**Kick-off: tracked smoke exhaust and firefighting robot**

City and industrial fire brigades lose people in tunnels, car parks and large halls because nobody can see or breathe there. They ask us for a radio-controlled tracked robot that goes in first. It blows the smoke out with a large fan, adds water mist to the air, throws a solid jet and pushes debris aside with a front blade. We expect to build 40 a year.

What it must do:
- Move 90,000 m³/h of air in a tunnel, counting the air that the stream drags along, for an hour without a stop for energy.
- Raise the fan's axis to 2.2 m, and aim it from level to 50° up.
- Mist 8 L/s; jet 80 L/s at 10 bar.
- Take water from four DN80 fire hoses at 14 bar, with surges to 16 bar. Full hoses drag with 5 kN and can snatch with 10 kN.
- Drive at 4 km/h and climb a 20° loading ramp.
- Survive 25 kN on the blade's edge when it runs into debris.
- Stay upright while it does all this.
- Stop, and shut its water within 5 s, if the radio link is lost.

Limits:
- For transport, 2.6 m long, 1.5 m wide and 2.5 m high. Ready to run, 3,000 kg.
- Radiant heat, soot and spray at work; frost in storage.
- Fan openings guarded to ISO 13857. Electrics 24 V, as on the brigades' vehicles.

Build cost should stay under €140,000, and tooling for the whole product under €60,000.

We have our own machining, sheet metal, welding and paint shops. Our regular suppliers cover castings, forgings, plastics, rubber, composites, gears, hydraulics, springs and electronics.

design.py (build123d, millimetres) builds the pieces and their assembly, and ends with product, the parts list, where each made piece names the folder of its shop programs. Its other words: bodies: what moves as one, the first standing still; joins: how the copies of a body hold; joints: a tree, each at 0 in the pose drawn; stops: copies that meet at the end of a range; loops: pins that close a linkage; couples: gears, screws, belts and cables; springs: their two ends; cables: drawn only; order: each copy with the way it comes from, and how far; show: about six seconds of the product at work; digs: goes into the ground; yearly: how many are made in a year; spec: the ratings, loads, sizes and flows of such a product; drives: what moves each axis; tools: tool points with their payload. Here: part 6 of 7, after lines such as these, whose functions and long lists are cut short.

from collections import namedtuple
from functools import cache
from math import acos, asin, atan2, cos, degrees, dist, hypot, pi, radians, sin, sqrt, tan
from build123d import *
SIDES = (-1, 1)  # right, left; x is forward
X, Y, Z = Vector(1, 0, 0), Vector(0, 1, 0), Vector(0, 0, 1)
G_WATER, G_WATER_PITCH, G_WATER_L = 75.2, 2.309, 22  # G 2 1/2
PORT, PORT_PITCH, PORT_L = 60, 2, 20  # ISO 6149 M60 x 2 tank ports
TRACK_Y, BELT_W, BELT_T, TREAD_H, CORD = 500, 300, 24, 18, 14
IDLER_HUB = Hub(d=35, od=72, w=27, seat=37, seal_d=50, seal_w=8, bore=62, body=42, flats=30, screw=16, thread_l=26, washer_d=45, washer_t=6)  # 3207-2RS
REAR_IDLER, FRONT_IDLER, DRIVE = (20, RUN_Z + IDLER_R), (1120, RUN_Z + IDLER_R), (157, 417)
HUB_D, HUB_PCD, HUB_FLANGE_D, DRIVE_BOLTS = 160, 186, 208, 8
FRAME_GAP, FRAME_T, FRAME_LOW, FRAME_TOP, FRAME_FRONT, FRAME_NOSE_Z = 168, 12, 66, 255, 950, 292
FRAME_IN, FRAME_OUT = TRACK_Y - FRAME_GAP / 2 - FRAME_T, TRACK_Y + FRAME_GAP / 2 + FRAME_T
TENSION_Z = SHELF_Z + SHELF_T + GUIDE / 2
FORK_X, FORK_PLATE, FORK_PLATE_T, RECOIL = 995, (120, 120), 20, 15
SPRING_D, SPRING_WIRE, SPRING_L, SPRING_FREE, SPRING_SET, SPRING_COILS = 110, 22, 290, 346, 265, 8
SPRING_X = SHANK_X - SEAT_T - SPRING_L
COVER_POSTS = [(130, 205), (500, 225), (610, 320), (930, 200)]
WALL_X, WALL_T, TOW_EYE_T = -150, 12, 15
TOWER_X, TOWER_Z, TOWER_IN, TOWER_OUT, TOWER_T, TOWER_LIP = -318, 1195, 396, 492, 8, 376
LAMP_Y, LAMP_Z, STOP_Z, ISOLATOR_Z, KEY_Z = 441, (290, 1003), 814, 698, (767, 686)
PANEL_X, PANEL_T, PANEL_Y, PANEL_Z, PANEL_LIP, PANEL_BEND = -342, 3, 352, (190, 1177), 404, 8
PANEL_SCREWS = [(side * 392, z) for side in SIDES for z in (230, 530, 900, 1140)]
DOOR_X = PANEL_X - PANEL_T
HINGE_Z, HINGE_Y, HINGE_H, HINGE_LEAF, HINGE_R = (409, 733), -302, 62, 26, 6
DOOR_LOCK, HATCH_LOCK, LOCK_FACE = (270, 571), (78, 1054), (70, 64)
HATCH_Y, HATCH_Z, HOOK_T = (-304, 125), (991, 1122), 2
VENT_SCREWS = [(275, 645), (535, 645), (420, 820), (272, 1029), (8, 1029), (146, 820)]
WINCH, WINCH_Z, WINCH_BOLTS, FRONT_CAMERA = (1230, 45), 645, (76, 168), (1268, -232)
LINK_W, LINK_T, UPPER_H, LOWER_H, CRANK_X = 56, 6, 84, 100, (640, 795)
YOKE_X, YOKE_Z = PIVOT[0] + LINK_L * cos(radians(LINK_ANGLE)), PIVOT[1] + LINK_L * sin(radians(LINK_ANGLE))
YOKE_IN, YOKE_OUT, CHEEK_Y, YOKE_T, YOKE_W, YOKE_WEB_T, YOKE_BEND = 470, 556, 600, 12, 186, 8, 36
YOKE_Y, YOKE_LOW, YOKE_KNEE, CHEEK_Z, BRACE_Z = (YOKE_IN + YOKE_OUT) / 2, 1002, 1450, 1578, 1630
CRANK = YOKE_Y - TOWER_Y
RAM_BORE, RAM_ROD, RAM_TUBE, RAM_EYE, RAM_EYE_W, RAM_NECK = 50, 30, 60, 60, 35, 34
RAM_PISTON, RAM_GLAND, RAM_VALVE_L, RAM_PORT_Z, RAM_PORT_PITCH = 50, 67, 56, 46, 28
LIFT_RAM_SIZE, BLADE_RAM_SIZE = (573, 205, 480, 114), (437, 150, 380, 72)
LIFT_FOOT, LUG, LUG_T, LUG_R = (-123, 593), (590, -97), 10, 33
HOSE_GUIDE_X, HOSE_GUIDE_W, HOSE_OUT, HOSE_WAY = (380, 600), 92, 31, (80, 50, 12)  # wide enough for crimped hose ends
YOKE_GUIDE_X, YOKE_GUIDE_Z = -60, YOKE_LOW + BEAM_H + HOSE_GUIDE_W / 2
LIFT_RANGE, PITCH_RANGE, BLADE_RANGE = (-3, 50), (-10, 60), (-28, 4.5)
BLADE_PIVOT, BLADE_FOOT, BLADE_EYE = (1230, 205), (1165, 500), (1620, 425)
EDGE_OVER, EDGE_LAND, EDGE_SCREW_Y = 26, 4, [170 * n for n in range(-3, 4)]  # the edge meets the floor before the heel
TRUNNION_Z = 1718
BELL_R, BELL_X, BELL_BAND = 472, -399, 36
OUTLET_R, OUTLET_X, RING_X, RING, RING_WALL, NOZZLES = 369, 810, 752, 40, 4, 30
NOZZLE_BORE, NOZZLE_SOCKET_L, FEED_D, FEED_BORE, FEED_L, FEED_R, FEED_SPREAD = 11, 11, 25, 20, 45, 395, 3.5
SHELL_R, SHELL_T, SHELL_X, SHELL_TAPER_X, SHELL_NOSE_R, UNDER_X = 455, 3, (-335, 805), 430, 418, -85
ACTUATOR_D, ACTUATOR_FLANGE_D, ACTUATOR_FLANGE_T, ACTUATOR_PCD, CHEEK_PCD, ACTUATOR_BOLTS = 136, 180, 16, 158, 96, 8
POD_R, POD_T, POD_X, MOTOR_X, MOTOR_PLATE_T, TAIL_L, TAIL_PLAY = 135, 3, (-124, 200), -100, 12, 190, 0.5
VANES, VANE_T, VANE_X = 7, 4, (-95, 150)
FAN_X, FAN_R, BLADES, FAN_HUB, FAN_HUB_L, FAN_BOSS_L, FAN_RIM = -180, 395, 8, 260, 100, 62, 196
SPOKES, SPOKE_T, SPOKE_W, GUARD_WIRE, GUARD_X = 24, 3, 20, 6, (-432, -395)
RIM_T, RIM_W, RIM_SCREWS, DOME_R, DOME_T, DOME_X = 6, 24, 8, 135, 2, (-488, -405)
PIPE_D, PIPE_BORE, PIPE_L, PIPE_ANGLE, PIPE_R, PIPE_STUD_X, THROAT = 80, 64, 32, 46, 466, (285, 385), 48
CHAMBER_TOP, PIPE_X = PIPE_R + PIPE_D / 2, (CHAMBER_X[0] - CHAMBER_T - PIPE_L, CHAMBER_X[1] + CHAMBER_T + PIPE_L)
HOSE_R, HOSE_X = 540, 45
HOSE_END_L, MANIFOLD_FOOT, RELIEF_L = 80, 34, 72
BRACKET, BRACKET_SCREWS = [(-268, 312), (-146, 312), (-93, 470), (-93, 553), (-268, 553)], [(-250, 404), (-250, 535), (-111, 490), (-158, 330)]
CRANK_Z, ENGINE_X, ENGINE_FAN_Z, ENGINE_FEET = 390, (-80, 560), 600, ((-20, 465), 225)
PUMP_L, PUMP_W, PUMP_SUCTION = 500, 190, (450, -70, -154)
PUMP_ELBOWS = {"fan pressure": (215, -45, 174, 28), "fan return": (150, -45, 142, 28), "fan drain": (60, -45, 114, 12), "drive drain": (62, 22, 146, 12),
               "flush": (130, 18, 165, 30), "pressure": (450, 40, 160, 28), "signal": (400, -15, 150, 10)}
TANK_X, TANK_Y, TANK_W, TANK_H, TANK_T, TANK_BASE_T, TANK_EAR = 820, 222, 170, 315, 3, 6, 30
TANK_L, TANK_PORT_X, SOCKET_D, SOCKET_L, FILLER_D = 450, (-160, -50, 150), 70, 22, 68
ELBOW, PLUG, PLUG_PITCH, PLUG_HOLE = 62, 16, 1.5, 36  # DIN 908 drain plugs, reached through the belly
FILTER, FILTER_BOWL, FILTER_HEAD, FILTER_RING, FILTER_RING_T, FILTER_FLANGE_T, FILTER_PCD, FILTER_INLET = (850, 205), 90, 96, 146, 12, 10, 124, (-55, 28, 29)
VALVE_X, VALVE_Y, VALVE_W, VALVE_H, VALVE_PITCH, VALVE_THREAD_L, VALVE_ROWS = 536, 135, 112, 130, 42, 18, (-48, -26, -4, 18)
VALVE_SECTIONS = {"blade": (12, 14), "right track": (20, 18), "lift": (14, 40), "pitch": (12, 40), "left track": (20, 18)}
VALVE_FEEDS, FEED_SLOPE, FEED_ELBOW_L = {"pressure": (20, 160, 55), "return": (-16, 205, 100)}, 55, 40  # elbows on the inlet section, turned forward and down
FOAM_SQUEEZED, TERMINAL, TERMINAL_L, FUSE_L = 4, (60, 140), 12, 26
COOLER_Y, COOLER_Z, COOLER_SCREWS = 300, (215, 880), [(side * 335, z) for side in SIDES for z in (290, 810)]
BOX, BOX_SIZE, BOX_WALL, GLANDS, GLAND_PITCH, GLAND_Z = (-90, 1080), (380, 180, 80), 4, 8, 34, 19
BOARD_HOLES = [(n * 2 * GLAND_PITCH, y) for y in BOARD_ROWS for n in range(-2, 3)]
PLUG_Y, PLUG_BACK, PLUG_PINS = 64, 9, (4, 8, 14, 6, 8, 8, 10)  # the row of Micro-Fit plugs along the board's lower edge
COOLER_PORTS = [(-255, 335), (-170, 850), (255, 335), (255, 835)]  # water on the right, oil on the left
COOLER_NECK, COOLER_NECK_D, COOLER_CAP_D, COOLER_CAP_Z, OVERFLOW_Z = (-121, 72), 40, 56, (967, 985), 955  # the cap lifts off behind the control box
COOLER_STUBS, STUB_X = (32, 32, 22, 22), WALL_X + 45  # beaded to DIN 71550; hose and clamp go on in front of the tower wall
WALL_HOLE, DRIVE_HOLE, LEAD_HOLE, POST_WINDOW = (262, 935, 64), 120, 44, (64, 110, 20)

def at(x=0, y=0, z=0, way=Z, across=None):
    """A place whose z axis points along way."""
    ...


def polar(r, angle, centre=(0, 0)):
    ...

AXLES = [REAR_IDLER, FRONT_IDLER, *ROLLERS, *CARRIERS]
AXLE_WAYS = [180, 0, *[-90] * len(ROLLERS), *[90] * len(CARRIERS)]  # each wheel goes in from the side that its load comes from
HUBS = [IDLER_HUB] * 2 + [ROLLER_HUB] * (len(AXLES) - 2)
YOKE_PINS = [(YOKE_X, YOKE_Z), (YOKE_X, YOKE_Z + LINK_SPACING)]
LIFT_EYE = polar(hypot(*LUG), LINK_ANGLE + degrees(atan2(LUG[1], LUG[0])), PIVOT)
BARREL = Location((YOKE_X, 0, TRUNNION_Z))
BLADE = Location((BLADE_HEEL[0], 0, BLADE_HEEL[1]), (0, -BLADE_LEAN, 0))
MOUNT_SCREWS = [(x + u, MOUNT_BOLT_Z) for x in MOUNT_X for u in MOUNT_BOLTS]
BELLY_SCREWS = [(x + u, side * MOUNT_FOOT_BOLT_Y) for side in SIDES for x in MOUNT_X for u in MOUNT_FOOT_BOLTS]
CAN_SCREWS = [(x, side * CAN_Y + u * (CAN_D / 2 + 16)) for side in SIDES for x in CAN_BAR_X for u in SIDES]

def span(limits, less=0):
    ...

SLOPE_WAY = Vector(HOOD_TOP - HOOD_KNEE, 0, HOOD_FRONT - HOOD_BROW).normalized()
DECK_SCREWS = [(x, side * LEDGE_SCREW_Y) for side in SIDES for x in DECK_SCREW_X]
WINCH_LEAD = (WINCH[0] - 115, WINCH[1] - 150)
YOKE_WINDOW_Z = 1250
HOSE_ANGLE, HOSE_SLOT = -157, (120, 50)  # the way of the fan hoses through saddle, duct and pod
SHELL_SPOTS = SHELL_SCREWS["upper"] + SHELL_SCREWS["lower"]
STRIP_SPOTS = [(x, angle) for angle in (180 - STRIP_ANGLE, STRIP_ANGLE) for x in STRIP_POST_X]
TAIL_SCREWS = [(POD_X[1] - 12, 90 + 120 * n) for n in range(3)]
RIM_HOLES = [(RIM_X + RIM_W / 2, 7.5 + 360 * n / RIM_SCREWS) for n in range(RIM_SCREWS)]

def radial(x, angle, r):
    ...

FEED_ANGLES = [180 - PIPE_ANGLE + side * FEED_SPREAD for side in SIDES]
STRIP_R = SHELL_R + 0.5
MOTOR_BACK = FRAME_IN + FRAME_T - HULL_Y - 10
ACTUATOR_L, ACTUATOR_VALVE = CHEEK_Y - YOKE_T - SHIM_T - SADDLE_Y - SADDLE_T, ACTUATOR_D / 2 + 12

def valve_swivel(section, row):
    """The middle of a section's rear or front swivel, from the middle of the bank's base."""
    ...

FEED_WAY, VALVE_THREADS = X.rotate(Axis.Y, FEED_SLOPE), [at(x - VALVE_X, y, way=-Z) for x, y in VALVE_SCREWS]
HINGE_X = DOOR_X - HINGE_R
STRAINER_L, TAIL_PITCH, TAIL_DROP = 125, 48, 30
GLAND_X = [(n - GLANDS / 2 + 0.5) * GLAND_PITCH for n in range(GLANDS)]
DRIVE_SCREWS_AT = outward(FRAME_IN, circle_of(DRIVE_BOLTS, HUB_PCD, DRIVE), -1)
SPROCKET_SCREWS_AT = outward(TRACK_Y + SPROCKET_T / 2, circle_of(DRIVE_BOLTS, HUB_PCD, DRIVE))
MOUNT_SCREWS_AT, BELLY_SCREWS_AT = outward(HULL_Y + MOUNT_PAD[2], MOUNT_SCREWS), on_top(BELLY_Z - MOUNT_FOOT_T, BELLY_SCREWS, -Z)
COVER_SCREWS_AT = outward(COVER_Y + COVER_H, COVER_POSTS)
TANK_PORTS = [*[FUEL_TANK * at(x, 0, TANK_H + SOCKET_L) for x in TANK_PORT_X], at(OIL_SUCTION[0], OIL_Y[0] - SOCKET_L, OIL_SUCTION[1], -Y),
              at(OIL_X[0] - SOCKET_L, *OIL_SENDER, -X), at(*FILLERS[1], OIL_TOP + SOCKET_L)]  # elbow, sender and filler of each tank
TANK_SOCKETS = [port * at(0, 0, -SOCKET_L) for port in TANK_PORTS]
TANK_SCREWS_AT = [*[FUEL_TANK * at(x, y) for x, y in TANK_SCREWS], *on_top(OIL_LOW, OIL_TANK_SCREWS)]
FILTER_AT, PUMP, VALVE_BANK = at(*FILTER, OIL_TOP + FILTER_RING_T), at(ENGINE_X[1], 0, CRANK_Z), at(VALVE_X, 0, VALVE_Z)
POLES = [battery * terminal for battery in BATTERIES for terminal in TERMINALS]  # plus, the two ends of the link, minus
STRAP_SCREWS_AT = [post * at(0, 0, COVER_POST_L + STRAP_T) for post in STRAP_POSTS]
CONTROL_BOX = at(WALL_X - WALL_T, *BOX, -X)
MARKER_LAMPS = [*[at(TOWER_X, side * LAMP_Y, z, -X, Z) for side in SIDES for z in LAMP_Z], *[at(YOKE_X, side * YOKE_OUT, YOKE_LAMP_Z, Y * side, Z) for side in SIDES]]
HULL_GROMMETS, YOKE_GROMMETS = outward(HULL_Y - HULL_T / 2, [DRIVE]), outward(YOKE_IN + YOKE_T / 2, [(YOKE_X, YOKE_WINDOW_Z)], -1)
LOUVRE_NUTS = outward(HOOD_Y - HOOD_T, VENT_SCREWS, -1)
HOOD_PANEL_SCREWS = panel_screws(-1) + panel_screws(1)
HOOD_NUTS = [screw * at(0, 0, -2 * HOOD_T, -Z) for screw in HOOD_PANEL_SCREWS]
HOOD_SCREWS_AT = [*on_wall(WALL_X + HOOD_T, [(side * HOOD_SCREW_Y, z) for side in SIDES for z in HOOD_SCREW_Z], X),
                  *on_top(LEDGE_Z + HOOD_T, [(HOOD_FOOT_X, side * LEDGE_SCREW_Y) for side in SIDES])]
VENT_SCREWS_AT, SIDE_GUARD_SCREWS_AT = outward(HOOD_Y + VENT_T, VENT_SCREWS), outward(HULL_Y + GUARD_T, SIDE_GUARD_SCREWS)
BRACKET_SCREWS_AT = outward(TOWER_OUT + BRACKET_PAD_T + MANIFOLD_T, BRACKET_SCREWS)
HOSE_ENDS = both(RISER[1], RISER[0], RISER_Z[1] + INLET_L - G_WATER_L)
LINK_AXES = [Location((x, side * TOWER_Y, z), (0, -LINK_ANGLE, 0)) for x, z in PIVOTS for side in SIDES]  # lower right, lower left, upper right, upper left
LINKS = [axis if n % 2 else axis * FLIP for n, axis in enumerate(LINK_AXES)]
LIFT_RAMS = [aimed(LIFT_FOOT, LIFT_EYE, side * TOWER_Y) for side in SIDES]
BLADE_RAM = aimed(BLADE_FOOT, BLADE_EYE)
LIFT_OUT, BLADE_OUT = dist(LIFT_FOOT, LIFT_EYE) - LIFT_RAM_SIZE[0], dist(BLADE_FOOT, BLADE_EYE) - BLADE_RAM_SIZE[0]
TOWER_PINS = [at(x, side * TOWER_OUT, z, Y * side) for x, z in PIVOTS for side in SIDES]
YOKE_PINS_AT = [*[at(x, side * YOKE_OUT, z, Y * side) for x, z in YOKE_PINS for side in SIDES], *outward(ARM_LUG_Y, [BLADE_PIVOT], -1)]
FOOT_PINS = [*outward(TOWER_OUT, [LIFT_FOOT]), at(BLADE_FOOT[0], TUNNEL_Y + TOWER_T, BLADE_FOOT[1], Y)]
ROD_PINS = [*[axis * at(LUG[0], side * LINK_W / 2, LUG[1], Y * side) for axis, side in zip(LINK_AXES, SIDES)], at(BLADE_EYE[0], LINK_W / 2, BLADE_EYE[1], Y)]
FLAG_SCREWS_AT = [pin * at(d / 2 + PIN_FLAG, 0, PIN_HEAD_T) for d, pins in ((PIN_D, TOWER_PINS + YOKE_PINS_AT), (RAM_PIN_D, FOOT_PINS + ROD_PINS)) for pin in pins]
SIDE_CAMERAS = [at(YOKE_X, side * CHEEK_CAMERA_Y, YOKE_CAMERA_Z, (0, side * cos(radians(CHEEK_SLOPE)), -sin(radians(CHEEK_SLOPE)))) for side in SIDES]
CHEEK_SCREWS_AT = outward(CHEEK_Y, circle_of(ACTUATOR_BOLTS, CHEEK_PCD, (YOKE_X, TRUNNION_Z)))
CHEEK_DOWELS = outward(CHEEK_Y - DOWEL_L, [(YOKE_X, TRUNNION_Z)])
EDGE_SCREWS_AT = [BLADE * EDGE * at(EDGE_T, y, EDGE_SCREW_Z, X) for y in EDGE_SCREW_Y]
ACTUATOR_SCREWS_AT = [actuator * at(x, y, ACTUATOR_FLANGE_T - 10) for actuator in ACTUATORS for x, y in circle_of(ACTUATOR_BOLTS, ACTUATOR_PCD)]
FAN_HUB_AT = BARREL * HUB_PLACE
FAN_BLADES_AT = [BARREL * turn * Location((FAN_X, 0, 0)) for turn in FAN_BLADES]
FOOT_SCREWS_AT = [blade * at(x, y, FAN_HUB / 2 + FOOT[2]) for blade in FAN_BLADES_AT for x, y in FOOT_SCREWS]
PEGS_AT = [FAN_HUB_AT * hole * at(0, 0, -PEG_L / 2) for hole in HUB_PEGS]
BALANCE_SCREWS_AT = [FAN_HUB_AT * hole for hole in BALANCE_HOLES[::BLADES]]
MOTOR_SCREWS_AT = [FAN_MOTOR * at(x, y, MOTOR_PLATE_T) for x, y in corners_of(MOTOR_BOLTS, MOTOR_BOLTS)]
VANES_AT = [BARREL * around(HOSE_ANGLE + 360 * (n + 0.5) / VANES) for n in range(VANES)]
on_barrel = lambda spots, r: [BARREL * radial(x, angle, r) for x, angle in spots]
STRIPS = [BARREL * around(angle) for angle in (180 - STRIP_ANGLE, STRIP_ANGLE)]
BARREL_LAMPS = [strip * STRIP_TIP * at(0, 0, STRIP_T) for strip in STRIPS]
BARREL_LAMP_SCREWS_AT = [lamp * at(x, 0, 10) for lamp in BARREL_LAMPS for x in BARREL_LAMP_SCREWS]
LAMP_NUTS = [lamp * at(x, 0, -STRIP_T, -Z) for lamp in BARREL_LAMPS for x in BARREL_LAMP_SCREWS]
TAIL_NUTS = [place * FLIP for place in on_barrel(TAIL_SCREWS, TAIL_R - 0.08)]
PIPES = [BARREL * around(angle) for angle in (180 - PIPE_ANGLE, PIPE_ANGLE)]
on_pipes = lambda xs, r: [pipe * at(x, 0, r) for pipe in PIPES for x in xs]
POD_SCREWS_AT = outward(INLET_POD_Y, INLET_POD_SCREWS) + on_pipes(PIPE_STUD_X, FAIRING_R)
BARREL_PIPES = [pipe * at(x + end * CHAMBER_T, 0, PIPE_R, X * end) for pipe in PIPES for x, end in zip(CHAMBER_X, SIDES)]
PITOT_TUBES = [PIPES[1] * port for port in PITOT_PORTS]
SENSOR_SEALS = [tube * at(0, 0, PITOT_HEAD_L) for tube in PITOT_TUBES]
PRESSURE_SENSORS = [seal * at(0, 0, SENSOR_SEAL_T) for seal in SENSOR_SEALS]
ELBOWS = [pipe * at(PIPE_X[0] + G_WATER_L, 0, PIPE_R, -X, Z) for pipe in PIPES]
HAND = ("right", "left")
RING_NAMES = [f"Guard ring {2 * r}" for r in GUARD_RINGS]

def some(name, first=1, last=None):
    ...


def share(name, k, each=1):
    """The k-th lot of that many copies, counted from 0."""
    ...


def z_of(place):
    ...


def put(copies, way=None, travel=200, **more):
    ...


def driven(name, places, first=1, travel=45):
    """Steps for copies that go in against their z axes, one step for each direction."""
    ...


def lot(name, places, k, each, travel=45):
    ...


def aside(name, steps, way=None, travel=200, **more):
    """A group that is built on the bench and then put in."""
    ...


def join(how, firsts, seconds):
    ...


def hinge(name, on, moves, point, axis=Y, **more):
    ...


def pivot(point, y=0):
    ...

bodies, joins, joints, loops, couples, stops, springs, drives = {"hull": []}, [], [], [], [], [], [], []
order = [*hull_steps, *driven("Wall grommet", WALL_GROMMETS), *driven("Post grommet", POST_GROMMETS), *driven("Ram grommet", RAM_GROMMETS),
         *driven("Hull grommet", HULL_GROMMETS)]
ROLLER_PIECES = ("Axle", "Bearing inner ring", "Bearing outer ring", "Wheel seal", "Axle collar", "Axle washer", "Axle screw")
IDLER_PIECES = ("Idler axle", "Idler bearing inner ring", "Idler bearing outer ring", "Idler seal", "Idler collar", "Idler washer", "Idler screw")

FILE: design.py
for k, side in enumerate(SIDES):
    hand, out = HAND[k], Y * side
    wheels = share("Idler", k, 2) + share("Roller", k, 6)
    inner, outer, shelf = share("Frame inner plate", k), share("Frame outer plate", k), share("Frame shelf", k)
    fork, seat = share("Idler fork", k) + share("Fork plate", k) + share("Fork shank", k), share("Spring seat", k)
    bodies[f"{hand} fork"] = fork + seat + share("Seat screw", k)
    bodies[f"{hand} sprocket"] = share("Travel hub", k) + share("Sprocket", k) + share("Sprocket screw", k, DRIVE_BOLTS)
    hinge(f"{hand} track", "hull", f"{hand} sprocket", pivot(DRIVE, side * TRACK_Y))
    joints.append({"name": f"{hand} recoil", "type": "slide", "on": "hull", "moves": f"{hand} fork", "at": [FORK_X, side * TRACK_Y, TENSION_Z], "axis": list(X),
                   "range": [-RECOIL, 0]})
    stops += [{"joint": f"{hand} recoil", "at": -RECOIL, "between": seat + share("Adjuster", k)},
              {"joint": f"{hand} recoil", "at": 0, "between": seat + share("Adjuster nut", k)}]
    springs.append({"copy": f"Recoil spring-{k + 1}", "from": ["hull", [SPRING_X, side * TRACK_Y, TENSION_Z]],
                    "to": [f"{hand} fork", [SPRING_X + SPRING_L, side * TRACK_Y, TENSION_Z]]})
    # 18 cm3 x 210 bar x 36 x 0.8 = 1730 N m; the relief valve opens at 280 bar. Both drives at full speed take 134 of the pump's 138 L/min.
    drives.append({"joint": f"{hand} track", "by": share("Travel motor", k) + share("Travel hub", k), "rated": 1700, "peak": 2300, "speed": 620, "brake": True})
    fitted = []
    for n, (wheel, centre) in enumerate(zip(wheels, AXLES)):
        w, names = (2 * k + n, IDLER_PIECES) if HUBS[n] == IDLER_HUB else (6 * k + n - 2, ROLLER_PIECES)
        name, axle = f"{hand} wheel {n + 1}", share(names[0], w)
        inners, outers, seals, collars, washers, screws = (share(piece, w, 2) for piece in names[1:])
        bodies[name] = [wheel, *outers, *seals]
        hinge(name, f"{hand} fork" if n == 1 else "hull", name, pivot(centre, side * TRACK_Y))
        couples.append({"follows": name, "drive": f"{hand} track", "between": [wheel, f"Sprocket-{k + 1}"], "belt": f"Track belt-{k + 1}"})
        join("press", [wheel], outers + seals)
        if n == 1:
            bodies[f"{hand} fork"] += axle + inners + collars + washers + screws
        steps = [put([wheel]), put(axle, Y), *[put([inners[e], outers[e]], Y * end, 60) for e, end in enumerate(SIDES)],
                 *[put([rings[e]], Y * end, 50) for rings in (seals, collars) for e, end in enumerate(SIDES)]]
        fitted.append([*aside(name, steps, pivot(polar(1, AXLE_WAYS[n])), 300), *[put([ends[e]], Y * end, 32) for ends in (washers, screws) for e, end in enumerate(SIDES)]])
    bulkheads = share("Guide bulkhead", k, 2)
    join("weld", inner + outer, shelf + share("Abutment", k) + bulkheads)
    join("weld", shelf, share("Abutment", k) + bulkheads[:1])
    join("weld", share("Fork guide", k), bulkheads)
    join("weld", inner, share("Outrigger", k, 2))
    join("weld", inner + share("Outrigger", 2 * k), share("Drive rib", k, 2))
    join("weld", outer, share("Cover post", k, len(COVER_POSTS)))
    join("weld", fork[1:2], fork[::2])
    for tube, pad, foot in zip(*[share(piece, k, 2) for piece in ("Outrigger", "Outrigger pad", "Outrigger foot")]):
        join("weld", [tube, foot], [pad])
    order += aside(f"{hand} undercarriage", [
        put(shelf), put(share("Abutment", k), Z), *aside(f"{hand} guide", [put(share("Fork guide", k)), put(bulkheads[:1], -X, 30), put(bulkheads[1:], X, 30)], X),
        put(inner, -out), put(outer, out),
        put(share("Outrigger", k, 2), -out), put(share("Drive rib", k, 2), -out), put(share("Outrigger pad", k, 2), -out), put(share("Outrigger foot", k, 2), -Z),
        put(share("Cover post", k, len(COVER_POSTS)), out),
        *aside(f"{hand} spring", [put(share("Adjuster", k) + share("Adjuster ram", k)), put(share("Recoil spring", k), X, 320), put(seat, X, 100),
                                  put(share("Adjuster nut", k), X, 80)], Z, 400),  # the spring is caged in a press
        put(share("Abutment screw", k), -X, 60),
        *aside(f"{hand} fork", [put(fork[:1]), put(fork[1:2], -X), put(fork[2:], -X), *fitted[1]], X, 300), put(share("Seat screw", k), Z, 40),
        *[step for n in (0, 2, 3, 4, 5, 6, 7) for step in fitted[n]],
        put(share("Travel motor", k) + share("Travel hub", k), out, 320), *lot("Drive screw", DRIVE_SCREWS_AT, k, DRIVE_BOLTS),
        put(share("Sprocket", k), out), *lot("Sprocket screw", SPROCKET_SCREWS_AT, k, DRIVE_BOLTS),
        put(share("Track belt", k), in_place="wound")], out, 400)  # the endless belt is levered on while the adjuster's grease is let out
    order.insert(-2, put([f"{hand.title()} side guard-1"], out))
    order[-2:-2] = driven("Trim screw", SIDE_GUARD_SCREWS_AT[4 * k:4 * k + 4], len(VENT_SCREWS_AT) + 4 * k + 1)
    order += [*lot("Outrigger screw", MOUNT_SCREWS_AT, k, len(MOUNT_SCREWS), 360), *lot("Belly screw", BELLY_SCREWS_AT, k, len(BELLY_SCREWS) // 2)]

# Cylinders, each with its foot pin
for k, (ram, name, foot, eye, stroke, drawn) in enumerate([(LIFT_RAMS[0], "right lift", LIFT_FOOT, LIFT_EYE, LIFT_RAM_SIZE[1], LIFT_OUT),
                                                           (LIFT_RAMS[1], "left lift", LIFT_FOOT, LIFT_EYE, LIFT_RAM_SIZE[1], LIFT_OUT),
                                                           (BLADE_RAM, "blade", BLADE_FOOT, BLADE_EYE, BLADE_RAM_SIZE[1], BLADE_OUT)]):
    barrel, piston = (share("Lift cylinder", k), share("Lift rod", k)) if k < 2 else (some("Blade cylinder"), some("Blade rod"))
    y, along = ram.position.Y, list(ram.x_axis.direction)
    bodies[f"{name} cylinder"], bodies[f"{name} rod"] = barrel, piston
    hinge(f"{name} foot", "hull", f"{name} cylinder", pivot(foot, y))
    joints.append({"name": f"{name} stroke", "type": "slide", "on": f"{name} cylinder", "moves": f"{name} rod", "at": pivot(eye, y), "axis": along,
                   "range": [-drawn, stroke - drawn]})
    loops.append({"between": [f"{name} rod", f"lower {HAND[k]} link" if k < 2 else "blade"], "at": pivot(eye, y), "axis": list(Y)})
    order += [put(barrel + piston, along, 500), *lot("Foot pin", FOOT_PINS, k, 1, 110), *lot("Flag screw", FLAG_SCREWS_AT, 10 + k, 1)]

# Tanks, power unit and electrics; fuel on the right, oil on the left
join("weld", some("Tank base"), some("Tank hoop") + some("Tank side", 1, 2))
join("weld", some("Tank hoop"), some("Tank side", 1, 2) + some("Tank socket", 1, 3))
join("weld", some("Oil tank base") + some("Oil tank hoop"), some("Oil tank wall"))
join("weld", some("Oil tank hoop"), some("Oil tank base") + some("Filter ring") + some("Tank socket", 4) + some("Tank socket", 6))
join("weld", some("Oil tank wall"), some("Tank socket", 5))
join("weld", some("Valve shelf"), some("Shelf foot", 1, 2))
order += [*aside("oil tank", [put(some("Oil tank base")), put(some("Oil tank hoop"), Z), put(some("Oil tank wall"), Y, 350),
                              put(some("Filter ring"), Z), *lot("Tank socket", TANK_SOCKETS, 1, 3), put(some("Oil filler cap"), Z, 40),
                              put(some("Return filter"), Z, 340), put(some("Filter screw", 1, 4), Z, 30)], path=[[0, -55, 0], [0, 0, 500]]),
          *aside("fuel tank", [put(some("Tank base")), put(some("Tank hoop"), Z), put(some("Tank side", 1), -Y), put(some("Tank side", 2), Y), put(some("Tank socket", 1, 3), Z),
                               put(some("Fuel elbow") + some("Fuel sender") + some("Filler cap"), Z, 340)], path=[[0, 55, 0], [0, 0, 500]]),
          *driven("Tank screw", TANK_SCREWS_AT, 1, 500), put(some("Drain plug", 1, 2), -Z, 30), put(some("Suction elbow"), path=[[0, -PORT_L - 2, 0], [0, 0, 500]]),
          put(some("Oil sender"), path=[[-40, 0, 0], [0, -60, 0], [0, 0, 300]])]
for k in range(2):
    join("glue", share("Battery strap", k), share("Battery pad", k, 6))
    order += [put(share("Battery", k), Z, 300), *aside(f"{HAND[k]} strap", [put(share("Battery strap", k)), put(share("Battery pad", k, 6), -Z)], Z, 300),
              *lot("Strap screw", STRAP_SCREWS_AT, k, 2)]
order += [
    put(some("Main fuse"), -X, 20),
    put(some("Aerial", 1, 2) + some("Rear camera") + some("Gas sensor") + some("Microphone") + some("Beacon"), Z, 40), put(some("Stem nut", 1, 6), -Z, 30),
    put(some("Marker lamp", 1, 4) + some("Stop button", 1, 2) + some("Isolator") + some("Service socket", 1, 2), -X, 60), put(some("Button nut", 1, 3), X, 45),
    *[put(share("Engine mount", k, 2), path=[[0, 0, 60], [0, -side * 40, 0], [0, 0, 450]]) for k, side in enumerate(SIDES)], put(some("Mount screw", 1, 8), Z, 500),
    *aside("power unit", [put(some("Engine")), put(some("Pump"), X, 100),
                          *[put(share("Pump screw", k, 2), path=[[45, 0, 0], [0, side * 100, 0]]) for k, side in enumerate(SIDES)]], Z, 1100),
    put(some("Engine screw", 1, 4), Z, 45),
    *aside("valve shelf", [put(some("Valve shelf")), put(some("Shelf foot", 1, 2), -Z), put(some("Valve bank"), Z), put(some("Valve screw", 1, 4), -Z, 45)], Z, 300),
    put(some("Shelf screw", 1, 4), Z, 45),
    put(some("Air cleaner") + some("Silencer"), Z, 400), put(some("Can screw", 1, len(CAN_SCREWS)), Z, 30), put(some("Cooler"), -X, 300), put(some("Wall screw", 1, 4), -X, 30),
    *aside("control box", [put(some("Control box")), put(some("Controller board"), -X, 100), put(some("Board screw", 1, len(BOARD_HOLES)), -X, 20),
                           put(some("Control box lid"), -X), put(some("Lid screw", 1, 4), -X, 30)], -X, 300),
    put(some("Radio") + some("Tilt sensor"), -X, 300), put(some("Box screw", 1, 8), -X, 30), put(some("Headlamp", 1, 2), X, 40)]

# Hood, deck and rear panel
join("weld", some("Hood front"), some("Hood handle"))
join("weld", some("Door"), some("Mesh panel", 1, 2) + some("Lock mesh panel"))  # spot welds
join("weld", some("Hatch"), some("Hatch frame") + some("Hatch hook"))  # spot welds
join("glue", some("Rear panel"), some("Red reflector", 11, 13) + some("White reflector", 1, 3))
join("press", some("Rear panel"), some("Hinge nut", 1, 4))
join("press", some("Door"), some("Hinge nut", 5, 8))
for k, side in enumerate(SIDES):
    hood_side, vents, nuts = [f"{HAND[k].title()} hood side-1"], len(VENT_SCREWS), len(HOOD_NUTS) // 2
    join("press", hood_side, share("Louvre nut", k, vents) + share("Hood nut", k, nuts))
    join("clamp", hood_side, share("Hood edging", k))
    order += [*aside(f"{HAND[k]} hood side", [put(hood_side), *lot("Louvre nut", LOUVRE_NUTS, k, vents), *lot("Hood nut", HOOD_NUTS, k, nuts, 15),
                                              put(share("Hood edging", k), -Z, 300), put([f"{HAND[k].title()} louvre panel-1"], Y * side),
                                              *lot("Trim screw", VENT_SCREWS_AT, k, vents)], Z, 700), *lot("Hood screw", HOOD_SCREWS_AT, k, 2)]
bodies["door"] = ["Door-1", "Lock mesh panel-1", "Lock housing-1", "Lock nut-1", *some("Mesh panel", 1, 2), *some("Hinge moving leaf", 1, 2),
                  *some("Door screw", 1, 4), *some("Hinge nut", 5, 8)]
bodies["door lock"], bodies["hatch lock"], bodies["winch drum"] = some("Lock tongue"), some("Lock tongue", 2), some("Winch drum") + some("Winch rope")
join("linked", some("Winch rope"), some("Winch drum"))
hinge("door", "hull", "door", (HINGE_X, HINGE_Y, HINGE_Z[0]), Z, range=[0, 110], after={"door lock": 90}, holds_by="hand")
hinge("door lock", "door", "door lock", (DOOR_X, *DOOR_LOCK), X, range=[0, 90], holds_by=some("Lock housing") + some("Lock tongue"))
hinge("hatch lock", "hull", "hatch lock", (DOOR_X, *HATCH_LOCK), X, range=[0, 90], holds_by=some("Lock housing", 2) + some("Lock tongue", 2))
hinge("winch", "hull", "winch drum", (*WINCH, WINCH_Z))
drives.append({"joint": "winch", "by": some("Winch frame") + some("Winch drum"), "rated": 260, "peak": 320, "speed": 90, "brake": True})  # 12 kN on the first layer
order += [
    put(some("Hood top"), Z), *aside("hood front", [put(some("Hood front")), put(some("Hood handle"), SLOPE_WAY)], path=[[0, 0, 20], [350, 0, 0]]),
    *lot("Hood screw", HOOD_SCREWS_AT, 2, 2), *driven("Hood panel screw", HOOD_PANEL_SCREWS),
    *aside("deck", [put(some("Deck")), put(some("Deck grommet"), Z, 20), put(some("Winch frame") + some("Winch drum") + some("Winch hook"), Z),
                    put(some("Winch screw", 1, 4), -Z, 30), put(some("Winch rope"), in_place="wound"), put(some("Front camera"), Z, 40),
                    put(some("Stem nut", 7), -Z, 30)], Z),
    put(some("Deck screw", 1, len(DECK_SCREWS)), Z, 30),
    *aside("rear panel", [
        put(some("Rear panel")), put(some("Hinge nut", 1, 4), X, 20), put(some("Display frame"), -X), put(some("Display"), -X, 60),
        put(some("Display screw", 1, 4), X, 20),
        *aside("hatch", [put(some("Hatch")), put(some("Hatch frame") + some("Hatch hook"), X)], path=[[0, 11, 0], [-60, 0, 0]],
               turn={"at": [PANEL_X, HATCH_Y[0], HATCH_Z[0]], "axis": list(Z), "angle": 0.8}),
        *aside("door", [put(some("Door")), put(some("Mesh panel", 1, 2) + some("Lock mesh panel"), X), put(some("Hinge nut", 5, 8), X, 20)], -X),
        put(some("Hinge fixed leaf", 1) + some("Hinge moving leaf", 1), -X, 40), put(some("Hinge fixed leaf", 2) + some("Hinge moving leaf", 2), -X, 40),
        put(some("Hinge screw", 1, 4) + some("Door screw", 1, 4), -X, 20),
        put(some("Lock housing", 1, 2), -X, 40), put(some("Lock nut", 1, 2), X, 30), put(some("Lock tongue", 1, 2), X, 30),
        put(some("Red reflector", 11, 13), -X, 20), put(some("White reflector", 1, 3), -X, 20)], path=[[-3, 0, 0], [-6, 0, 30], [-200, 0, 0]]),
    put(some("Panel screw", 1, len(PANEL_SCREWS)), -X, 20)]

# Links and yoke
LINK_WAY = list(LINK_AXES[0].x_axis.direction)
for n, link in enumerate(LINKS):
    k, level = n % 2, ("lower", "upper")[n // 2]
    name, across, up = f"{level} {HAND[k]} link", link.y_axis.direction, link.z_axis.direction
    sides, flanges, bushes = share(f"{level.title()} link side", k, 2), share("Link flange", n, 2), share("Pivot bush", n, 4)
    bosses, lugs = share("Tower boss", n) + share("Yoke boss", n), share("Lift lug", n, 2) if n < 2 else []
    guides = share("Hose guide", max(n - 1, 0), len(HOSE_GUIDE_X)) if n != 1 else []
    grommets = [guide.replace("guide", "grommet") for guide in guides]
    bodies[name] = sides + flanges + bosses + bushes + lugs + guides + grommets + (share("Rod pin", n) + some("Flag screw", 14 + n) if lugs else [])
    join("weld", sides, flanges + bosses)
    join("weld", lugs, [flanges[1 - k]])
    join("weld", guides, sides[:1])
    join("press", bosses[:1], bushes[:2])
    join("press", bosses[1:], bushes[2:])
    hinge(name if n else "lift", "hull", name, link.position, -Y, **({} if n else {"range": list(LIFT_RANGE)}))
    if n:
        loops.append({"between": [name, "yoke"], "at": pivot(YOKE_PINS[n // 2], SIDES[k] * YOKE_Y), "axis": list(Y)})
    order += [*aside(name, [put(sides[:1]), put(flanges, across), put(sides[1:], across), put(bosses, across), *([put(lugs, up * -SIDES[k])] if lugs else []),
                            *([put(guides, -across), put(grommets, LINK_WAY, 20)] if guides else []), put(bushes[::2], -across, 40), put(bushes[1::2], across, 40)],
                     LINK_WAY, 400),
              *lot("Tower pin", TOWER_PINS, n, 1, 110), *lot("Flag screw", FLAG_SCREWS_AT, n, 1)]
    if lugs:
        order += [*lot("Rod pin", ROD_PINS, n, 1, 70), *lot("Flag screw", FLAG_SCREWS_AT, 13 + n, 1)]
# Each cylinder gives 35 kN at 180 bar, on a lever of 0.25 m at the bottom and 0.16 m at the top. The holding valves of cylinders and actuators are their brakes.
drives.append({"joint": "lift", "by": some("Lift cylinder") + some("Lift rod"), "rated": 11000, "peak": 13000, "speed": 5, "brake": True})
beam = some("Beam flange", 1, 2) + some("Beam rear web") + some("Beam front web")
bodies["yoke"] = [*beam, "Right cheek-1", "Left cheek-1", *some("Yoke inner plate", 1, 2), *some("Yoke front web", 1, 2), *some("Yoke rear web", 1, 2),
                  *some("Yoke pin", 1, 4), *some("Flag screw", 5, 8), *some("Yoke grommet", 1, 2), *some("Side camera", 1, 2), *some("Marker lamp", 5, 6),
                  *some("Actuator housing", 1, 2), *some("Cheek shim", 1, 2), *some("Cheek dowel", 1, 2), *some("Cheek screw", 1, 2 * ACTUATOR_BOLTS),
                  *some("Hose guide", 7, 8), *some("Hose grommet", 7, 8)]
hinge("yoke pins", "lower right link", "yoke", pivot(YOKE_PINS[0], -YOKE_Y))
join("weld", beam[:2], beam[2:] + some("Yoke inner plate", 1, 2))
yoke_steps = [put(beam[:1]), put(beam[2:], Z), put(beam[1:2], Z)]
for k, side in enumerate(SIDES):
    cheek, inner, webs = [f"{HAND[k].title()} cheek-1"], share("Yoke inner plate", k), share("Yoke front web", k) + share("Yoke rear web", k)
    join("weld", cheek + inner, webs)
    join("weld", cheek + some("Hose guide", 7 + k), inner)
    join("press", cheek, share("Cheek dowel", k))
    yoke_steps += [put(inner, Y * side), put(webs, Y * side), put(cheek, Y * side), put(some("Hose guide", 7 + k), Y * -side)]
yoke_steps.append(put(some("Hose grommet", 7, 8), -X, 20))
order += [*aside("yoke", yoke_steps + driven("Marker lamp", MARKER_LAMPS[4:], 5) + driven("Side camera", SIDE_CAMERAS) + driven("Yoke grommet", YOKE_GROMMETS), X, 400),
          *driven("Yoke pin", YOKE_PINS_AT[:4], 1, 100), *driven("Flag screw", FLAG_SCREWS_AT[4:8], 5)]

# Blade
BLADE_FORWARD = BLADE.x_axis.direction
arms, lugs, ends, bushes = some("Blade arm", 1, 2), some("Blade lug", 1, 2), some("Blade end", 1, 2), some("Pivot bush", 17, 20)
bodies["blade"] = ["Blade back-1", "Blade face-1", "Blade cap-1", "Blade sole-1", "Wear edge-1", *arms, *lugs, *ends, *bushes, *some("Yoke boss", 5, 6),
                   *some("Edge screw", 1, len(EDGE_SCREW_Y)), "Rod pin-3", "Flag screw-16"]
hinge("blade", "hull", "blade", pivot(BLADE_PIVOT), -Y, range=list(BLADE_RANGE))
drives.append({"joint": "blade", "by": some("Blade cylinder") + some("Blade rod"), "rated": 5000, "peak": 5900, "speed": 8, "brake": True})  # 22 kN pull on 0.23 m
join("weld", some("Blade back"), arms + lugs + ends + some("Blade cap") + some("Blade sole"))
join("weld", some("Blade face"), ends + some("Blade cap") + some("Blade sole"))
for k in range(2):
    join("weld", [arms[k]], some("Yoke boss", 5 + k))
    join("press", some("Yoke boss", 5 + k), bushes[2 * k:2 * k + 2])
order += [*aside("blade", [put(some("Blade back")), put(some("Blade cap") + some("Blade sole"), BLADE_FORWARD), put(some("Blade face"), BLADE_FORWARD), put(ends[:1], -Y),
                           put(ends[1:], Y),
                           put(arms + lugs, -BLADE_FORWARD), put(some("Yoke boss", 5, 6), Y, 80), put(bushes[::2], -Y, 40), put(bushes[1::2], Y, 40),
                           put(some("Wear edge"), BLADE_FORWARD), *driven("Edge screw", EDGE_SCREWS_AT)], X, 400),
          *driven("Yoke pin", YOKE_PINS_AT[4:], 5, 100), *driven("Flag screw", FLAG_SCREWS_AT[8:10], 9), *lot("Rod pin", ROD_PINS, 2, 1, 70),
          *lot("Flag screw", FLAG_SCREWS_AT, 15, 1)]

# Barrel
vanes, spokes, rings = some("Guide vane", 1, VANES), some("Guard spoke", 1, SPOKES), [f"{name}-1" for name in RING_NAMES]
posts = some("Shell post", 1, len(SHELL_SPOTS)) + some("Strip post", 1, len(STRIP_SPOTS))
SHELL_SCREWS_AT, STRIP_SCREWS_AT = on_barrel(SHELL_SPOTS, SHELL_R), on_barrel(STRIP_SPOTS, STRIP_R)
CHAMBERS = some("Mist chamber") + some("Jet chamber")
SINGLES = ("Duct", "Intake bell", "Outlet cone", "Motor pod", "Motor plate", "Mist ring", "Mist strainer", "Jet nozzle", "Fan motor", "Tail cone", "Saddle grommet",
           "Guard rim", "Guard dome", "Upper shell", "Lower shell", "Right strip", "Left strip", "Mist fairing", "Jet fairing", "Mist chamber", "Jet chamber")
COUNTS = {"Saddle plate": 2, "Saddle rib": 4, "Pipe cradle": 4, "Barrel pipe": 4, "Hose nipple": 2, "Nozzle socket": NOZZLES, "Mist nozzle": NOZZLES, "Hose elbow": 2,
          "Motor screw": 4, "Tail screw": 3, "Tail nut": 3, "Rim screw": RIM_SCREWS, "Shell screw": len(SHELL_SPOTS), "Shell washer": len(SHELL_SPOTS),
          "Strip screw": len(STRIP_SPOTS), "Barrel lamp": 2, "Lamp screw": 4, "Lamp nut": 4, "Actuator shaft": 2, "Actuator screw": 2 * ACTUATOR_BOLTS, "Pressure sensor": 2,
          "Rim washer": RIM_SCREWS, "Chamber floor": 2, "Cross tube": 2, "Pitot tube": 2, "Sensor seal": 2}
bodies["barrel"] = [*[f"{name}-1" for name in SINGLES], *vanes, *spokes, *rings, *posts, *some("Cover stud", 5, 8), *some("Pod screw", 5, 8),
                    *[copy for name, count in COUNTS.items() for copy in some(name, 1, count)]]
bodies["impeller"] = ["Fan shaft-1", "Fan key-1", "Fan hub-1", "Hub washer-1", "Hub screw-1", *some("Fan blade", 1, BLADES), *some("Blade screw", 1, 2 * BLADES),
                      *some("Blade dowel", 1, 2 * BLADES), *some("Balancing screw", 1, 2)]
join("press", some("Fan hub"), some("Blade dowel", 1, 2 * BLADES))
hinge("pitch", "yoke", "barrel", BARREL.position, -Y, range=list(PITCH_RANGE))
hinge("fan", "barrel", "impeller", FAN_HUB_AT.position, X)
# The jet lies 335 above the trunnions and asks 1200 N m. Cheeks and saddle plates are welded on mandrels that hold them parallel, and their centres are reamed in line.
drives += [{"joint": "pitch", "by": some("Actuator housing") + some("Actuator shaft"), "rated": 1600, "peak": 1860, "speed": 8, "brake": True},
           {"joint": "fan", "by": some("Fan motor") + some("Fan shaft"), "rated": 190, "peak": 230, "speed": 15600, "brake": False}]  # 45 cm3 at 290 bar
join("weld", some("Duct"), some("Intake bell") + some("Outlet cone") + vanes + posts + some("Saddle rib", 1, 4) + some("Pipe cradle", 1, 4))
join("weld", some("Motor pod"), vanes + some("Motor plate"))
join("weld", some("Mist ring"), some("Outlet cone") + some("Hose nipple", 1, 2) + some("Nozzle socket", 1, NOZZLES))
join("press", some("Tail cone"), some("Tail nut", 1, 3))
join("weld", spokes, some("Guard rim") + some("Guard dome"))
join("weld", rings, spokes[::4])
for k in range(2):
    join("press", [f"{HAND[k].title()} strip-1"], share("Lamp nut", k, 2))
    join("weld", share("Saddle plate", k), share("Saddle rib", k, 2))
    join("weld", [CHAMBERS[k]], share("Pipe cradle", k, 2) + share("Chamber floor", k) + some("Cross tube", 1, 2) + share("Cover stud", 2 + k, 2))
    join("weld", share("Chamber floor", k), share("Pipe cradle", k, 2))
for n in range(4):
    join("weld", share("Pipe cradle", n), share("Barrel pipe", n))
join("weld", CHAMBERS[1:], some("Pitot tube", 1, 2))
order += [*aside("barrel", [
    put(some("Duct")),
    *aside("stator", [put(some("Motor pod")), put(some("Motor plate"), -X), *driven("Guide vane", VANES_AT)], -X, 600),
    put(some("Intake bell"), -X), put(some("Outlet cone"), X),
    *aside("mist ring", [put(some("Mist ring")), put(some("Hose nipple", 1, 2), -X), put(some("Nozzle socket", 1, NOZZLES), X, 20)], X),
    put(some("Saddle rib", 1, 2), -Y), put(some("Saddle rib", 3, 4), Y), put(some("Saddle plate", 1), -Y), put(some("Saddle plate", 2), Y),
    *driven("Shell post", SHELL_SCREWS_AT), *driven("Strip post", STRIP_SCREWS_AT),
    # The chambers are TIG welded in a jig and pressure tested before they go on the duct.
    *aside("chambers", [put(some("Cross tube", 1, 2)), *[put([CHAMBERS[k]], PIPES[k].y_axis.direction * side, 30) for k, side in enumerate(SIDES)],
                        put(some("Chamber floor", 1, 2), X), *driven("Pipe cradle", BARREL_PIPES), *driven("Barrel pipe", BARREL_PIPES), *driven("Pitot tube", PITOT_TUBES),
                        *driven("Cover stud", on_pipes(PIPE_STUD_X, 0), 5)], Z),
    put(some("Mist nozzle", 1, NOZZLES), X, 20), put(some("Saddle grommet"), -Y, 30),
    *aside("fan motor", [put(some("Fan motor") + some("Fan shaft")), put(some("Fan key"), Y, 30)], X, 1000), *driven("Motor screw", MOTOR_SCREWS_AT),
    *aside("tail cone", [put(some("Tail cone")), *driven("Tail nut", TAIL_NUTS)], X, 700), *driven("Tail screw", on_barrel(TAIL_SCREWS, POD_R), 1, 15),
    # Opposite blades are matched to 1 g. The impeller is balanced in two planes to ISO 21940 G 6.3, 500 g mm; the screws go where the machine asks for them.
    *aside("impeller", [put(some("Fan hub")), *driven("Blade dowel", PEGS_AT, 1, 20), *driven("Fan blade", FAN_BLADES_AT), *driven("Blade screw", FOOT_SCREWS_AT, 1, 40),
                        *driven("Balancing screw", BALANCE_SCREWS_AT, 1, 20)], -X, 350),
    put(some("Hub washer"), -X, 300), put(some("Hub screw"), -X, 45),
    *aside("guard", [put(some("Guard rim")), put(some("Guard dome"), -X), put(spokes, -X), put(rings, -X)], -X),
    put(some("Rim washer", 1, RIM_SCREWS), -X, 40), *driven("Rim screw", on_barrel(RIM_HOLES, BELL_R)),
    *[put(share("Actuator shaft", k) + share("Actuator housing", k), Y * side) for k, side in enumerate(SIDES)], *driven("Actuator screw", ACTUATOR_SCREWS_AT, 1, 200),
    put(some("Upper shell"), Z, 500), put(some("Lower shell"), -Z, 500),
    put(some("Mist strainer") + some("Jet nozzle"), path=[[25, 0, 0], [0, 0, 200]]), put(some("Hose elbow", 1, 2), path=[[-23, 0, 0], [0, 0, 250]]),
    *driven("Sensor seal", SENSOR_SEALS, 1, 20), *driven("Pressure sensor", PRESSURE_SENSORS, 1, 20),
    *[step for k, hand in enumerate(HAND) for step in aside(f"{hand} strip", [put([f"{hand.title()} strip-1"]), *lot("Lamp nut", LAMP_NUTS, k, 2)], z_of(STRIPS[k]))],
    *driven("Shell washer", SHELL_SCREWS_AT), *driven("Shell screw", SHELL_SCREWS_AT), *driven("Strip screw", STRIP_SCREWS_AT),
    *driven("Barrel lamp", BARREL_LAMPS), *driven("Lamp screw", BARREL_LAMP_SCREWS_AT),
    put(some("Mist fairing"), z_of(PIPES[0])), put(some("Jet fairing"), z_of(PIPES[1])), *driven("Pod screw", POD_SCREWS_AT[4:], 5)], Z, 700),

    put(some("Cheek shim", 1, 2), Z), *driven("Cheek dowel", CHEEK_DOWELS), *driven("Cheek screw", CHEEK_SCREWS_AT)]

# Water inlets and track covers
for k, side in enumerate(SIDES):
    out, body, stubs, studs = Y * side, share("Manifold body", k), share("Inlet stub", k, 2), share("Cover stud", k, 2)
    front, top, floor, cover = share("Manifold front", k), share("Manifold top", k), share("Manifold floor", k), [f"{HAND[k].title()} track cover-1"]
    join("weld", body, front + top + floor + stubs + studs + share("Manifold bracket", k))  # TIG, pressure tested
    join("weld", floor, front)
    join("weld", top, front + share("Riser", k))
    join("weld", share("Riser", k), some("Inlet stub", 5 + k))
    join("clamp", share("Riser", k), some("Riser clamp", 1 + 2 * k))
    join("clamp", some("Inlet stub", 5 + k), some("Riser clamp", 2 + 2 * k))
    join("glue", cover, share("Red reflector", k, 5))
    order += [put(share("Riser clamp", k, 2), out, 30),
              *aside(f"{HAND[k]} manifold", [put(body), put(front, X), put(top, Z), put(floor, -Z), put(share("Riser", k), Z), put(stubs, -X), put(studs, out),
                                             put(some("Inlet stub", 5 + k), Z), put(share("Manifold bracket", k), -out), put(share("Inlet coupling", k, 2), -X, 40),
                                             put(share("Drain cock", k), -Z, 20)],
                     -Z, 620),  # the clamps are opened and shut round the riser
              *lot("Bracket screw", BRACKET_SCREWS_AT, k, len(BRACKET_SCREWS)), put(share("Relief valve", k), -X, 120), put(share("Hose end", k), Z, 40),
              put([f"{HAND[k].title()} inlet pod-1"], out), *lot("Pod screw", POD_SCREWS_AT, k, 2),
              put(cover, out), *lot("Cover screw", COVER_SCREWS_AT, k, len(COVER_POSTS)), put(share("Red reflector", k, 5), out, 20)]

# ---------------------------------------------------------------- hoses and cables

cables = []


def cable(d, *corners, finish="black rubber"):
    """Straight runs from corner to corner, with bends of three diameters' radius and a little. A name sets the body of the corners after it."""
    body, points = "hull", []
    for item in corners:
        if isinstance(item, str):
            body = item
        else:
            points.append((body, item.position if isinstance(item, Location) else Vector(item)))
    ways = [(b - a).normalized() for (_, a), (_, b) in zip(points, points[1:])]
    through = [[*points[0], ways[0]]]
    for (body, point), come, go in zip(points[1:], ways, ways[1:]):
        back = 3.1 * d * tan(radians(come.get_angle(go)) / 2)
        through += [[body, point - come * back, come], [body, point + go * back, go]] if back > 2 else [[body, point, go]]
    through.append([*points[-1], ways[-1]])
    cables.append({"d": d, "finish": finish, "through": [[body, [round(v, 2) for v in point], [round(v, 3) for v in way]] for body, point, way in through]})


def lane(side, y, z, *xs):
    """A run along the hull."""
    return [(x, side * y, z) for x in xs]


def from_valve(section, row, side, y):
    """Sideways out of a swivel of the valve bank, as far as y."""
    port = VALVE_BANK.position + valve_swivel(section, row)
    return [port + Y * side * 0.7 * VALVE_SECTIONS[section][0], (port.X, side * y, port.Z)]


def from_feed(name, z):
    """Out of an elbow of the inlet section, and on down to the height z."""
    elbow = VALVE_BANK.position + VALVE_FEEDS[name]
    return [elbow + FEED_WAY * FEED_ELBOW_L, elbow + FEED_WAY * ((z - elbow.Z) / FEED_WAY.Z)]


def from_pump(name, x, y):
    """Level out of a swivel of the pump, as far as x and y."""
    *spot, d = PUMP_ELBOWS[name]
    elbow = PUMP.position + Vector(spot)
    end = Vector(x, y, elbow.Z)
    return [elbow + (end - elbow).normalized() * 0.7 * d, end]


def to_filter(side, x):
    inlet = FILTER_AT.position + (FILTER_INLET[0], side * FILTER_INLET[1], FILTER_INLET[2])
    return [(x, inlet.Y, inlet.Z), inlet]


def to_lift_ram(k, along, height, y):
    """Square into the holding valve of a lift cylinder, from as far in as y."""
    port = (LIFT_RAMS[k] * at(LIFT_RAM_SIZE[3] + along, -SIDES[k] * RAM_EYE_W / 2, height)).position
    return [(port.X, SIDES[k] * y, port.Z), f"{HAND[k]} lift cylinder", (port.X, SIDES[k] * (TOWER_IN - 15), port.Z), port]


def to_blade_ram(y, height):
    return ["blade cylinder", *[BLADE_RAM * at(x, y, height) for x in (-20, BLADE_RAM_SIZE[3] - RAM_VALVE_L / 2)]]


def along_link(n, height, *xs):
    """Corners on the inner side of a link, at that height above its middle."""
    crank = lambda x: CRANK * min(max((x - CRANK_X[0]) / span(CRANK_X), 0), 1)
    return [f"{('lower', 'upper')[n // 2]} {HAND[n % 2]} link", *[LINK_AXES[n] * at(x, SIDES[n % 2] * (crank(x) - LINK_W / 2 - HOSE_OUT), height) for x in xs]]


def through_yoke_guide(side, height, *xs):
    """Corners on the inner side of a yoke post, at that height above the middle of its guide."""
    return lane(side, YOKE_IN - HOSE_OUT / 2, YOKE_GUIDE_Z + height, *[YOKE_X + x for x in xs])


def through_yoke_window(side, dx, dz, *ys):
    """The leads keep to the front and lower half of a yoke post's window, since the upper link passes the other half at full lift"""
    return [(YOKE_X + dx, side * y, YOKE_WINDOW_Z + dz) for y in ys]


def in_barrel(x, angle, r):
    return BARREL * radial(x, angle, r)


def from_board(n, z):
    """From the n-th plug of the board, down through its gland to height z."""
    plug = (CONTROL_BOX * at(GLAND_X[n], PLUG_Y, GLAND_Z)).position
    return [plug, (plug.X, plug.Y, z)]


def through_wall(side, dy, dz, x):
    return [(x0, side * (WALL_HOLE[0] + dy), WALL_HOLE[1] + dz) for x0 in (WALL_X - 70, x)]


def terminal(n, start=0):
    """Straight out from the n-th battery pole."""
    return [POLES[n] * at(0, 0, out) for out in (start, start + 46)]


def to_winch(dx, dy, z):
    """Up through the deck's grommet into the winch."""
    x, y = WINCH_LEAD[0] + dx, WINCH_LEAD[1] + dy
    return [(x - 4, y, 515), (x, y, z), (WINCH[0] - 36, y, z)]


# Water: each riser arches to its elbow and chamber. The jet's 80 L/s come 46 by the left side and 34 by the right and the cross tubes, and ask 13 bar at the inlets:
# 14.5 bar at the pump, through four 60 m hoses. The right chamber feeds the mist ring through its valve and two clamped hoses.
# With the barrel raised the drain cocks empty the lines, and the check flaps of the couplings let the air in.
# The arched hoses are cut 2 m long, to reach at full lift; they are drawn in a tighter arch
for k, side in enumerate(SIDES):
    hose_end = ELBOWS[k] * at(HOSE_R - PIPE_R, 0, PIPE_X[0] + G_WATER_L - HOSE_X)
    cables.append({"d": PIPE_D, "finish": "silver", "through": [
        ["hull", list(HOSE_ENDS[k].position + Z * HOSE_END_L), [0, 0, 1]], ["hull", [-165, side * 552, 1560], [0.06, -side * 0.05, 1]],
        ["yoke", [0, side * 514, 1925], [0.78, -side * 0.1, 0.62]], ["barrel", [520, side * 455, 2082], [1, -side * 0.13, 0.08]],
        ["barrel", list(hose_end.position), [1, 0, 0]]]})
for side, angle in zip(SIDES, FEED_ANGLES):
    cable(36, "barrel", *[PIPES[0] * at(x, -side * TAIL_PITCH / 2, PIPE_R - TAIL_DROP) for x in (PIPE_X[1] - G_WATER_L + STRAINER_L, 599)],
          in_barrel(676, angle, FEED_R), in_barrel(RING_X - FEED_L, angle, FEED_R))

# Coolant, and fuel in fire sleeves; each hose has a worm-drive clamp behind the bead of its stub. The suction hose has four diameters of free length, and follows the pump.
# Whenever the engine runs, the charge pump flushes 34 L/min out of the fan's closed loop; with the case drains it goes through the cooler, which takes out 14 kW at 15 K.
FUEL_Z, ELBOW_X, SENDER_X = TANK_PORTS[0].position.Z + 26, TANK_X + TANK_PORT_X[0], TANK_X + TANK_PORT_X[1]
tank_tail, pump_tail = (TANK_PORTS[3] * at(ELBOW / 2, 0, 8 + ELBOW / 2)).position, PUMP.position + PUMP_SUCTION - X * ELBOW / 2
cable(40, (STUB_X, *COOLER_PORTS[1]), (-50, *COOLER_PORTS[1]), (15, -122, 800))
cable(40, (STUB_X, *COOLER_PORTS[0]), (-50, *COOLER_PORTS[0]), (40, -165, 365))
neck = Vector(WALL_X - WALL_T + COOLER_NECK[0] - COOLER_NECK_D / 2, COOLER_NECK[1], OVERFLOW_Z)
cable(8, neck, neck - X * 28, neck + (-28, 10, -55), *[(-301, COOLER_Y / 3, z) for z in (820, COOLER_Z[0])])  # the overflow, clipped between the two cores
cable(10, (ELBOW_X - 18, -TANK_Y - 8, FUEL_Z), (600, -TANK_Y - 8, FUEL_Z), (540, -235, 585), (400, -155, 580), (360, -120, 585))
cable(10, (ELBOW_X - 18, -TANK_Y + 8, FUEL_Z), (620, -TANK_Y + 8, FUEL_Z), (570, -205, 585), (415, -150, 595), (360, -120, 600))
cable(60, tank_tail, tank_tail + X * 70, pump_tail - X * 70, pump_tail)
cable(28, *from_feed("pressure", 580), *from_pump("pressure", 830, 80)[::-1])
cable(32, *from_feed("return", 570), *to_filter(-1, 760))
cable(10, (VALVE_X + 35, -VALVE_Y, 650), (VALVE_X + 35, -215, 650), (655, -110, 595), *from_pump("signal", 730, 15)[::-1])
cable(30, *from_pump("flush", 525, 200), (360, 265, 430), (45, *COOLER_PORTS[2]), (STUB_X, *COOLER_PORTS[2]))
cable(30, (STUB_X, *COOLER_PORTS[3]), (-25, *COOLER_PORTS[3]), (0, 235, 705), (210, 165, 620), (340, 190, 585), (495, 245, 550),
      *to_filter(1, 735))  # drops before it reaches the exhaust manifold

# Oil to the drives. The hoses slide in fire sleeves through the guides on links and yoke, and a loop at the yoke gives the slack for lift and pitch.
MOTOR_Y = FRAME_IN + FRAME_T - MOTOR_BACK
drains = [[(DRIVE[0] - 25, side * y, DRIVE[1] + 25) for y in (MOTOR_Y, 290)] for side in SIDES]
cable(12, *drains[0], (270, -270, 480), (570, -225, 425), (575, -140, CRANK_Z), (620, -PUMP_W / 2, CRANK_Z))
cable(12, *drains[1], (290, 260, 500), *from_pump("drive drain", 545, 160)[::-1])
for k, side in enumerate(SIDES):
    for row in SIDES:
        cable(20, *from_valve(f"{HAND[k]} track", row, side, 210 - 12 * row), (235 + 40 * row, side * (200 + 5 * row), 605),
              (DRIVE[0] + 20 * row, side * 230, DRIVE[1] + 20 * row), (DRIVE[0] + 20 * row, side * MOTOR_Y, DRIVE[1] + 20 * row))
        y = 280 - 10 * row
        cable(14, *from_valve("lift", row, side, y), *lane(side, y, 600, 280 + 55 * row, 150), *to_lift_ram(k, -RAM_PORT_PITCH / 2 * row, RAM_PORT_Z, y))
        up = 14 * row - 12
        cable(12, *from_valve("pitch", row, side, 230), *lane(side, 235, 665 - 7 * row, 375 + 15 * row, 70), (35 - up, side * 250, 735 + up),
              (-75 - up, side * 335, 910 + up), (-10 - up, side * 365, 1060 + up), *along_link(2 + k, up, 340, CRANK_X[0], CRANK_X[1], 900),
              "yoke", *through_yoke_guide(side, 7 * row - 10, 15 * row - 165, 165 - 7 * row),
              *[(YOKE_X + x, side * y, z - 7 * row) for x, y, z in ((165 - 7 * row, 476, 1345), (165 - 7 * row, 476, 1560), (-8 * row, 505, 1560))],
              (YOKE_X - 8 * row, side * 505, TRUNNION_Z - ACTUATOR_VALVE))
    cable(12, *from_valve("blade", side, -1, 170), (610 + 19 * side, -160 + 35 * side, 655), (675, -20 + 8 * side, 570), (875, side * 8, 575),
          *to_blade_ram(side * 8, RAM_PORT_Z))
for name, up, loop_z, end, (out, low, rise, bow) in (("fan pressure", -20, YOKE_GUIDE_Z - 23, 25, (505, 120, -225, -315)),
                                                     ("fan return", 10, YOKE_GUIDE_Z + 6, -17, (525, 65, -245, -310)),
                                                     ("fan drain", 31, YOKE_GUIDE_Z + 28, -47, (520, 25, -270, -340))):
    z, d = CRANK_Z + PUMP_ELBOWS[name][2], PUMP_ELBOWS[name][3]
    loop_x = YOKE_X + (300 + end if d > 20 else 210)
    cable(d, *from_pump(name, out, -240), (low, -240, z), (-50 - up, rise, 660), (-50 - up, bow, 790 + up),
          (-up, -392, 875 + up), *along_link(0, up, 340, CRANK_X[0], CRANK_X[1] + 60), "yoke", *lane(-1, 431, loop_z, YOKE_X - 170, YOKE_X - 20),
          (loop_x, -420, loop_z), *lane(-1, 454, 1400 + end, loop_x, YOKE_X + 140),
          "barrel", in_barrel(end, HOSE_ANGLE, 496), in_barrel(end, HOSE_ANGLE, 80))

# Supply rails
#   24 V, 250 A peak: two 12 V batteries in series and the 55 A alternator; through the main fuse and the isolator to the starter's terminal, and from there
#     to the winch's own contactors and cut-out (50 A). Minus has a lead each to the engine block, the winch and the hull; the board's minus goes to the hull.
#   24 V, 12 A: the isolator's 20 A fuse to J1 of the board. Each branch has a self-resetting fuse of its own, so a burnt lead costs only what hangs on it:
#     controller and stop loops F2, radio with cameras, display and sensors F3, marker lamps and beacon F4, headlamps F5, the booms F6 and F7.
#   24 V, 6 A, switched: F1 and the contacts of two force-guided relays K1 and K2 in series. Each coil is fed through one contact of each stop button (J2) and one
#     stop contact of the radio (J8), which opens on the transmitter's stop button or when the link is lost. The controller reads the rail, and starts only
#     after it has seen both relays at rest. The rail feeds every oil valve, the fuel solenoid, the winch contactors (F8) and the water valves (F9, F10):
#     a stop shuts down engine and winch, centres the oil valves, lets the spring brakes and holding valves close, and the elbows' valves shut by their springs in 3 s.
#   5 V, 0.3 A: converter U1; for the controller U2 and the CAN transceiver U3. The bus has a dual TVS, D21 to D25, at each of its five plugs.
# Drivers and inputs
#   Travel drives, lift, blade and pitch: ten proportional solenoids of 0.8 A, low-side switches Q1 to Q10, J4 and the valve loom.
#     The brakes of the travel drives are released by the same sections. Speed pickups and stroke sensors join the valve loom and report by CAN.
#   Fan: servo of its pump, 0.8 A, Q11, J5 and the engine loom, which also carries the fuel solenoid and CAN to the engine's controller; that works the starter
#     and reads the tanks' senders. The cooling fan runs off the engine.
#   Headlamps Q12, winch contactors Q13 and Q14: J6 and the front loom.
#   Barrel lamps Q15; water valves, pressure sensors, angle sensors and fan speed by CAN: J3 (right), J7 (left) and the boom cables.
#     Each elbow's valve (0.5 A) passes supply and CAN on to the mist valve on the right, and to the jet nozzle and both pressure sensors on the left (0.25 A).
#   Radio, display, service sockets, roof sensors, tilt sensor, and marker lamps and beacon (Q16): J8 and the tower loom.
#   Each camera has a network cable of its own to the radio, for video and supply.
# Against tipping: two pitot tubes in the jet chamber read the total pressure, and the higher reading counts. Wide open, the jet pushes with 362 N a bar,
# and with less as the nozzle's slide narrows the throat. From lift, pitch and tilt the controller works out the thrust at which the dry weight holds 1.35 times
# the moment of the jet and of 5 kN of hose drag, and sets the slide to it: the full 3.6 kN with the lift down, 2 kN at the top, 1.2 kN at the top on a slope of 10 degrees.
# Over that thrust the lift doesn't rise. Nor does the slide open so far that a surge to 16 bar, where the relief valves open, could tip the robot.
# Sensors that disagree, or a slide that sticks, shut the elbows' valves. Jet and fan don't run together.
RED, WIRE = "red rubber", "black plastic"
cable(12, *terminal(1), *terminal(2)[::-1], finish=RED)
cable(12, *terminal(0, FUSE_L), *lane(-1, 295, 535, 905, 305), (170, -210, 625), (-125, -230, 850), *through_wall(-1, 14, -14, -140)[::-1], (-235, -350, 921),
      (-236, -360, 712), (-232, -LAMP_Y, 704), (TOWER_X + 45, -LAMP_Y, ISOLATOR_Z), finish=RED)
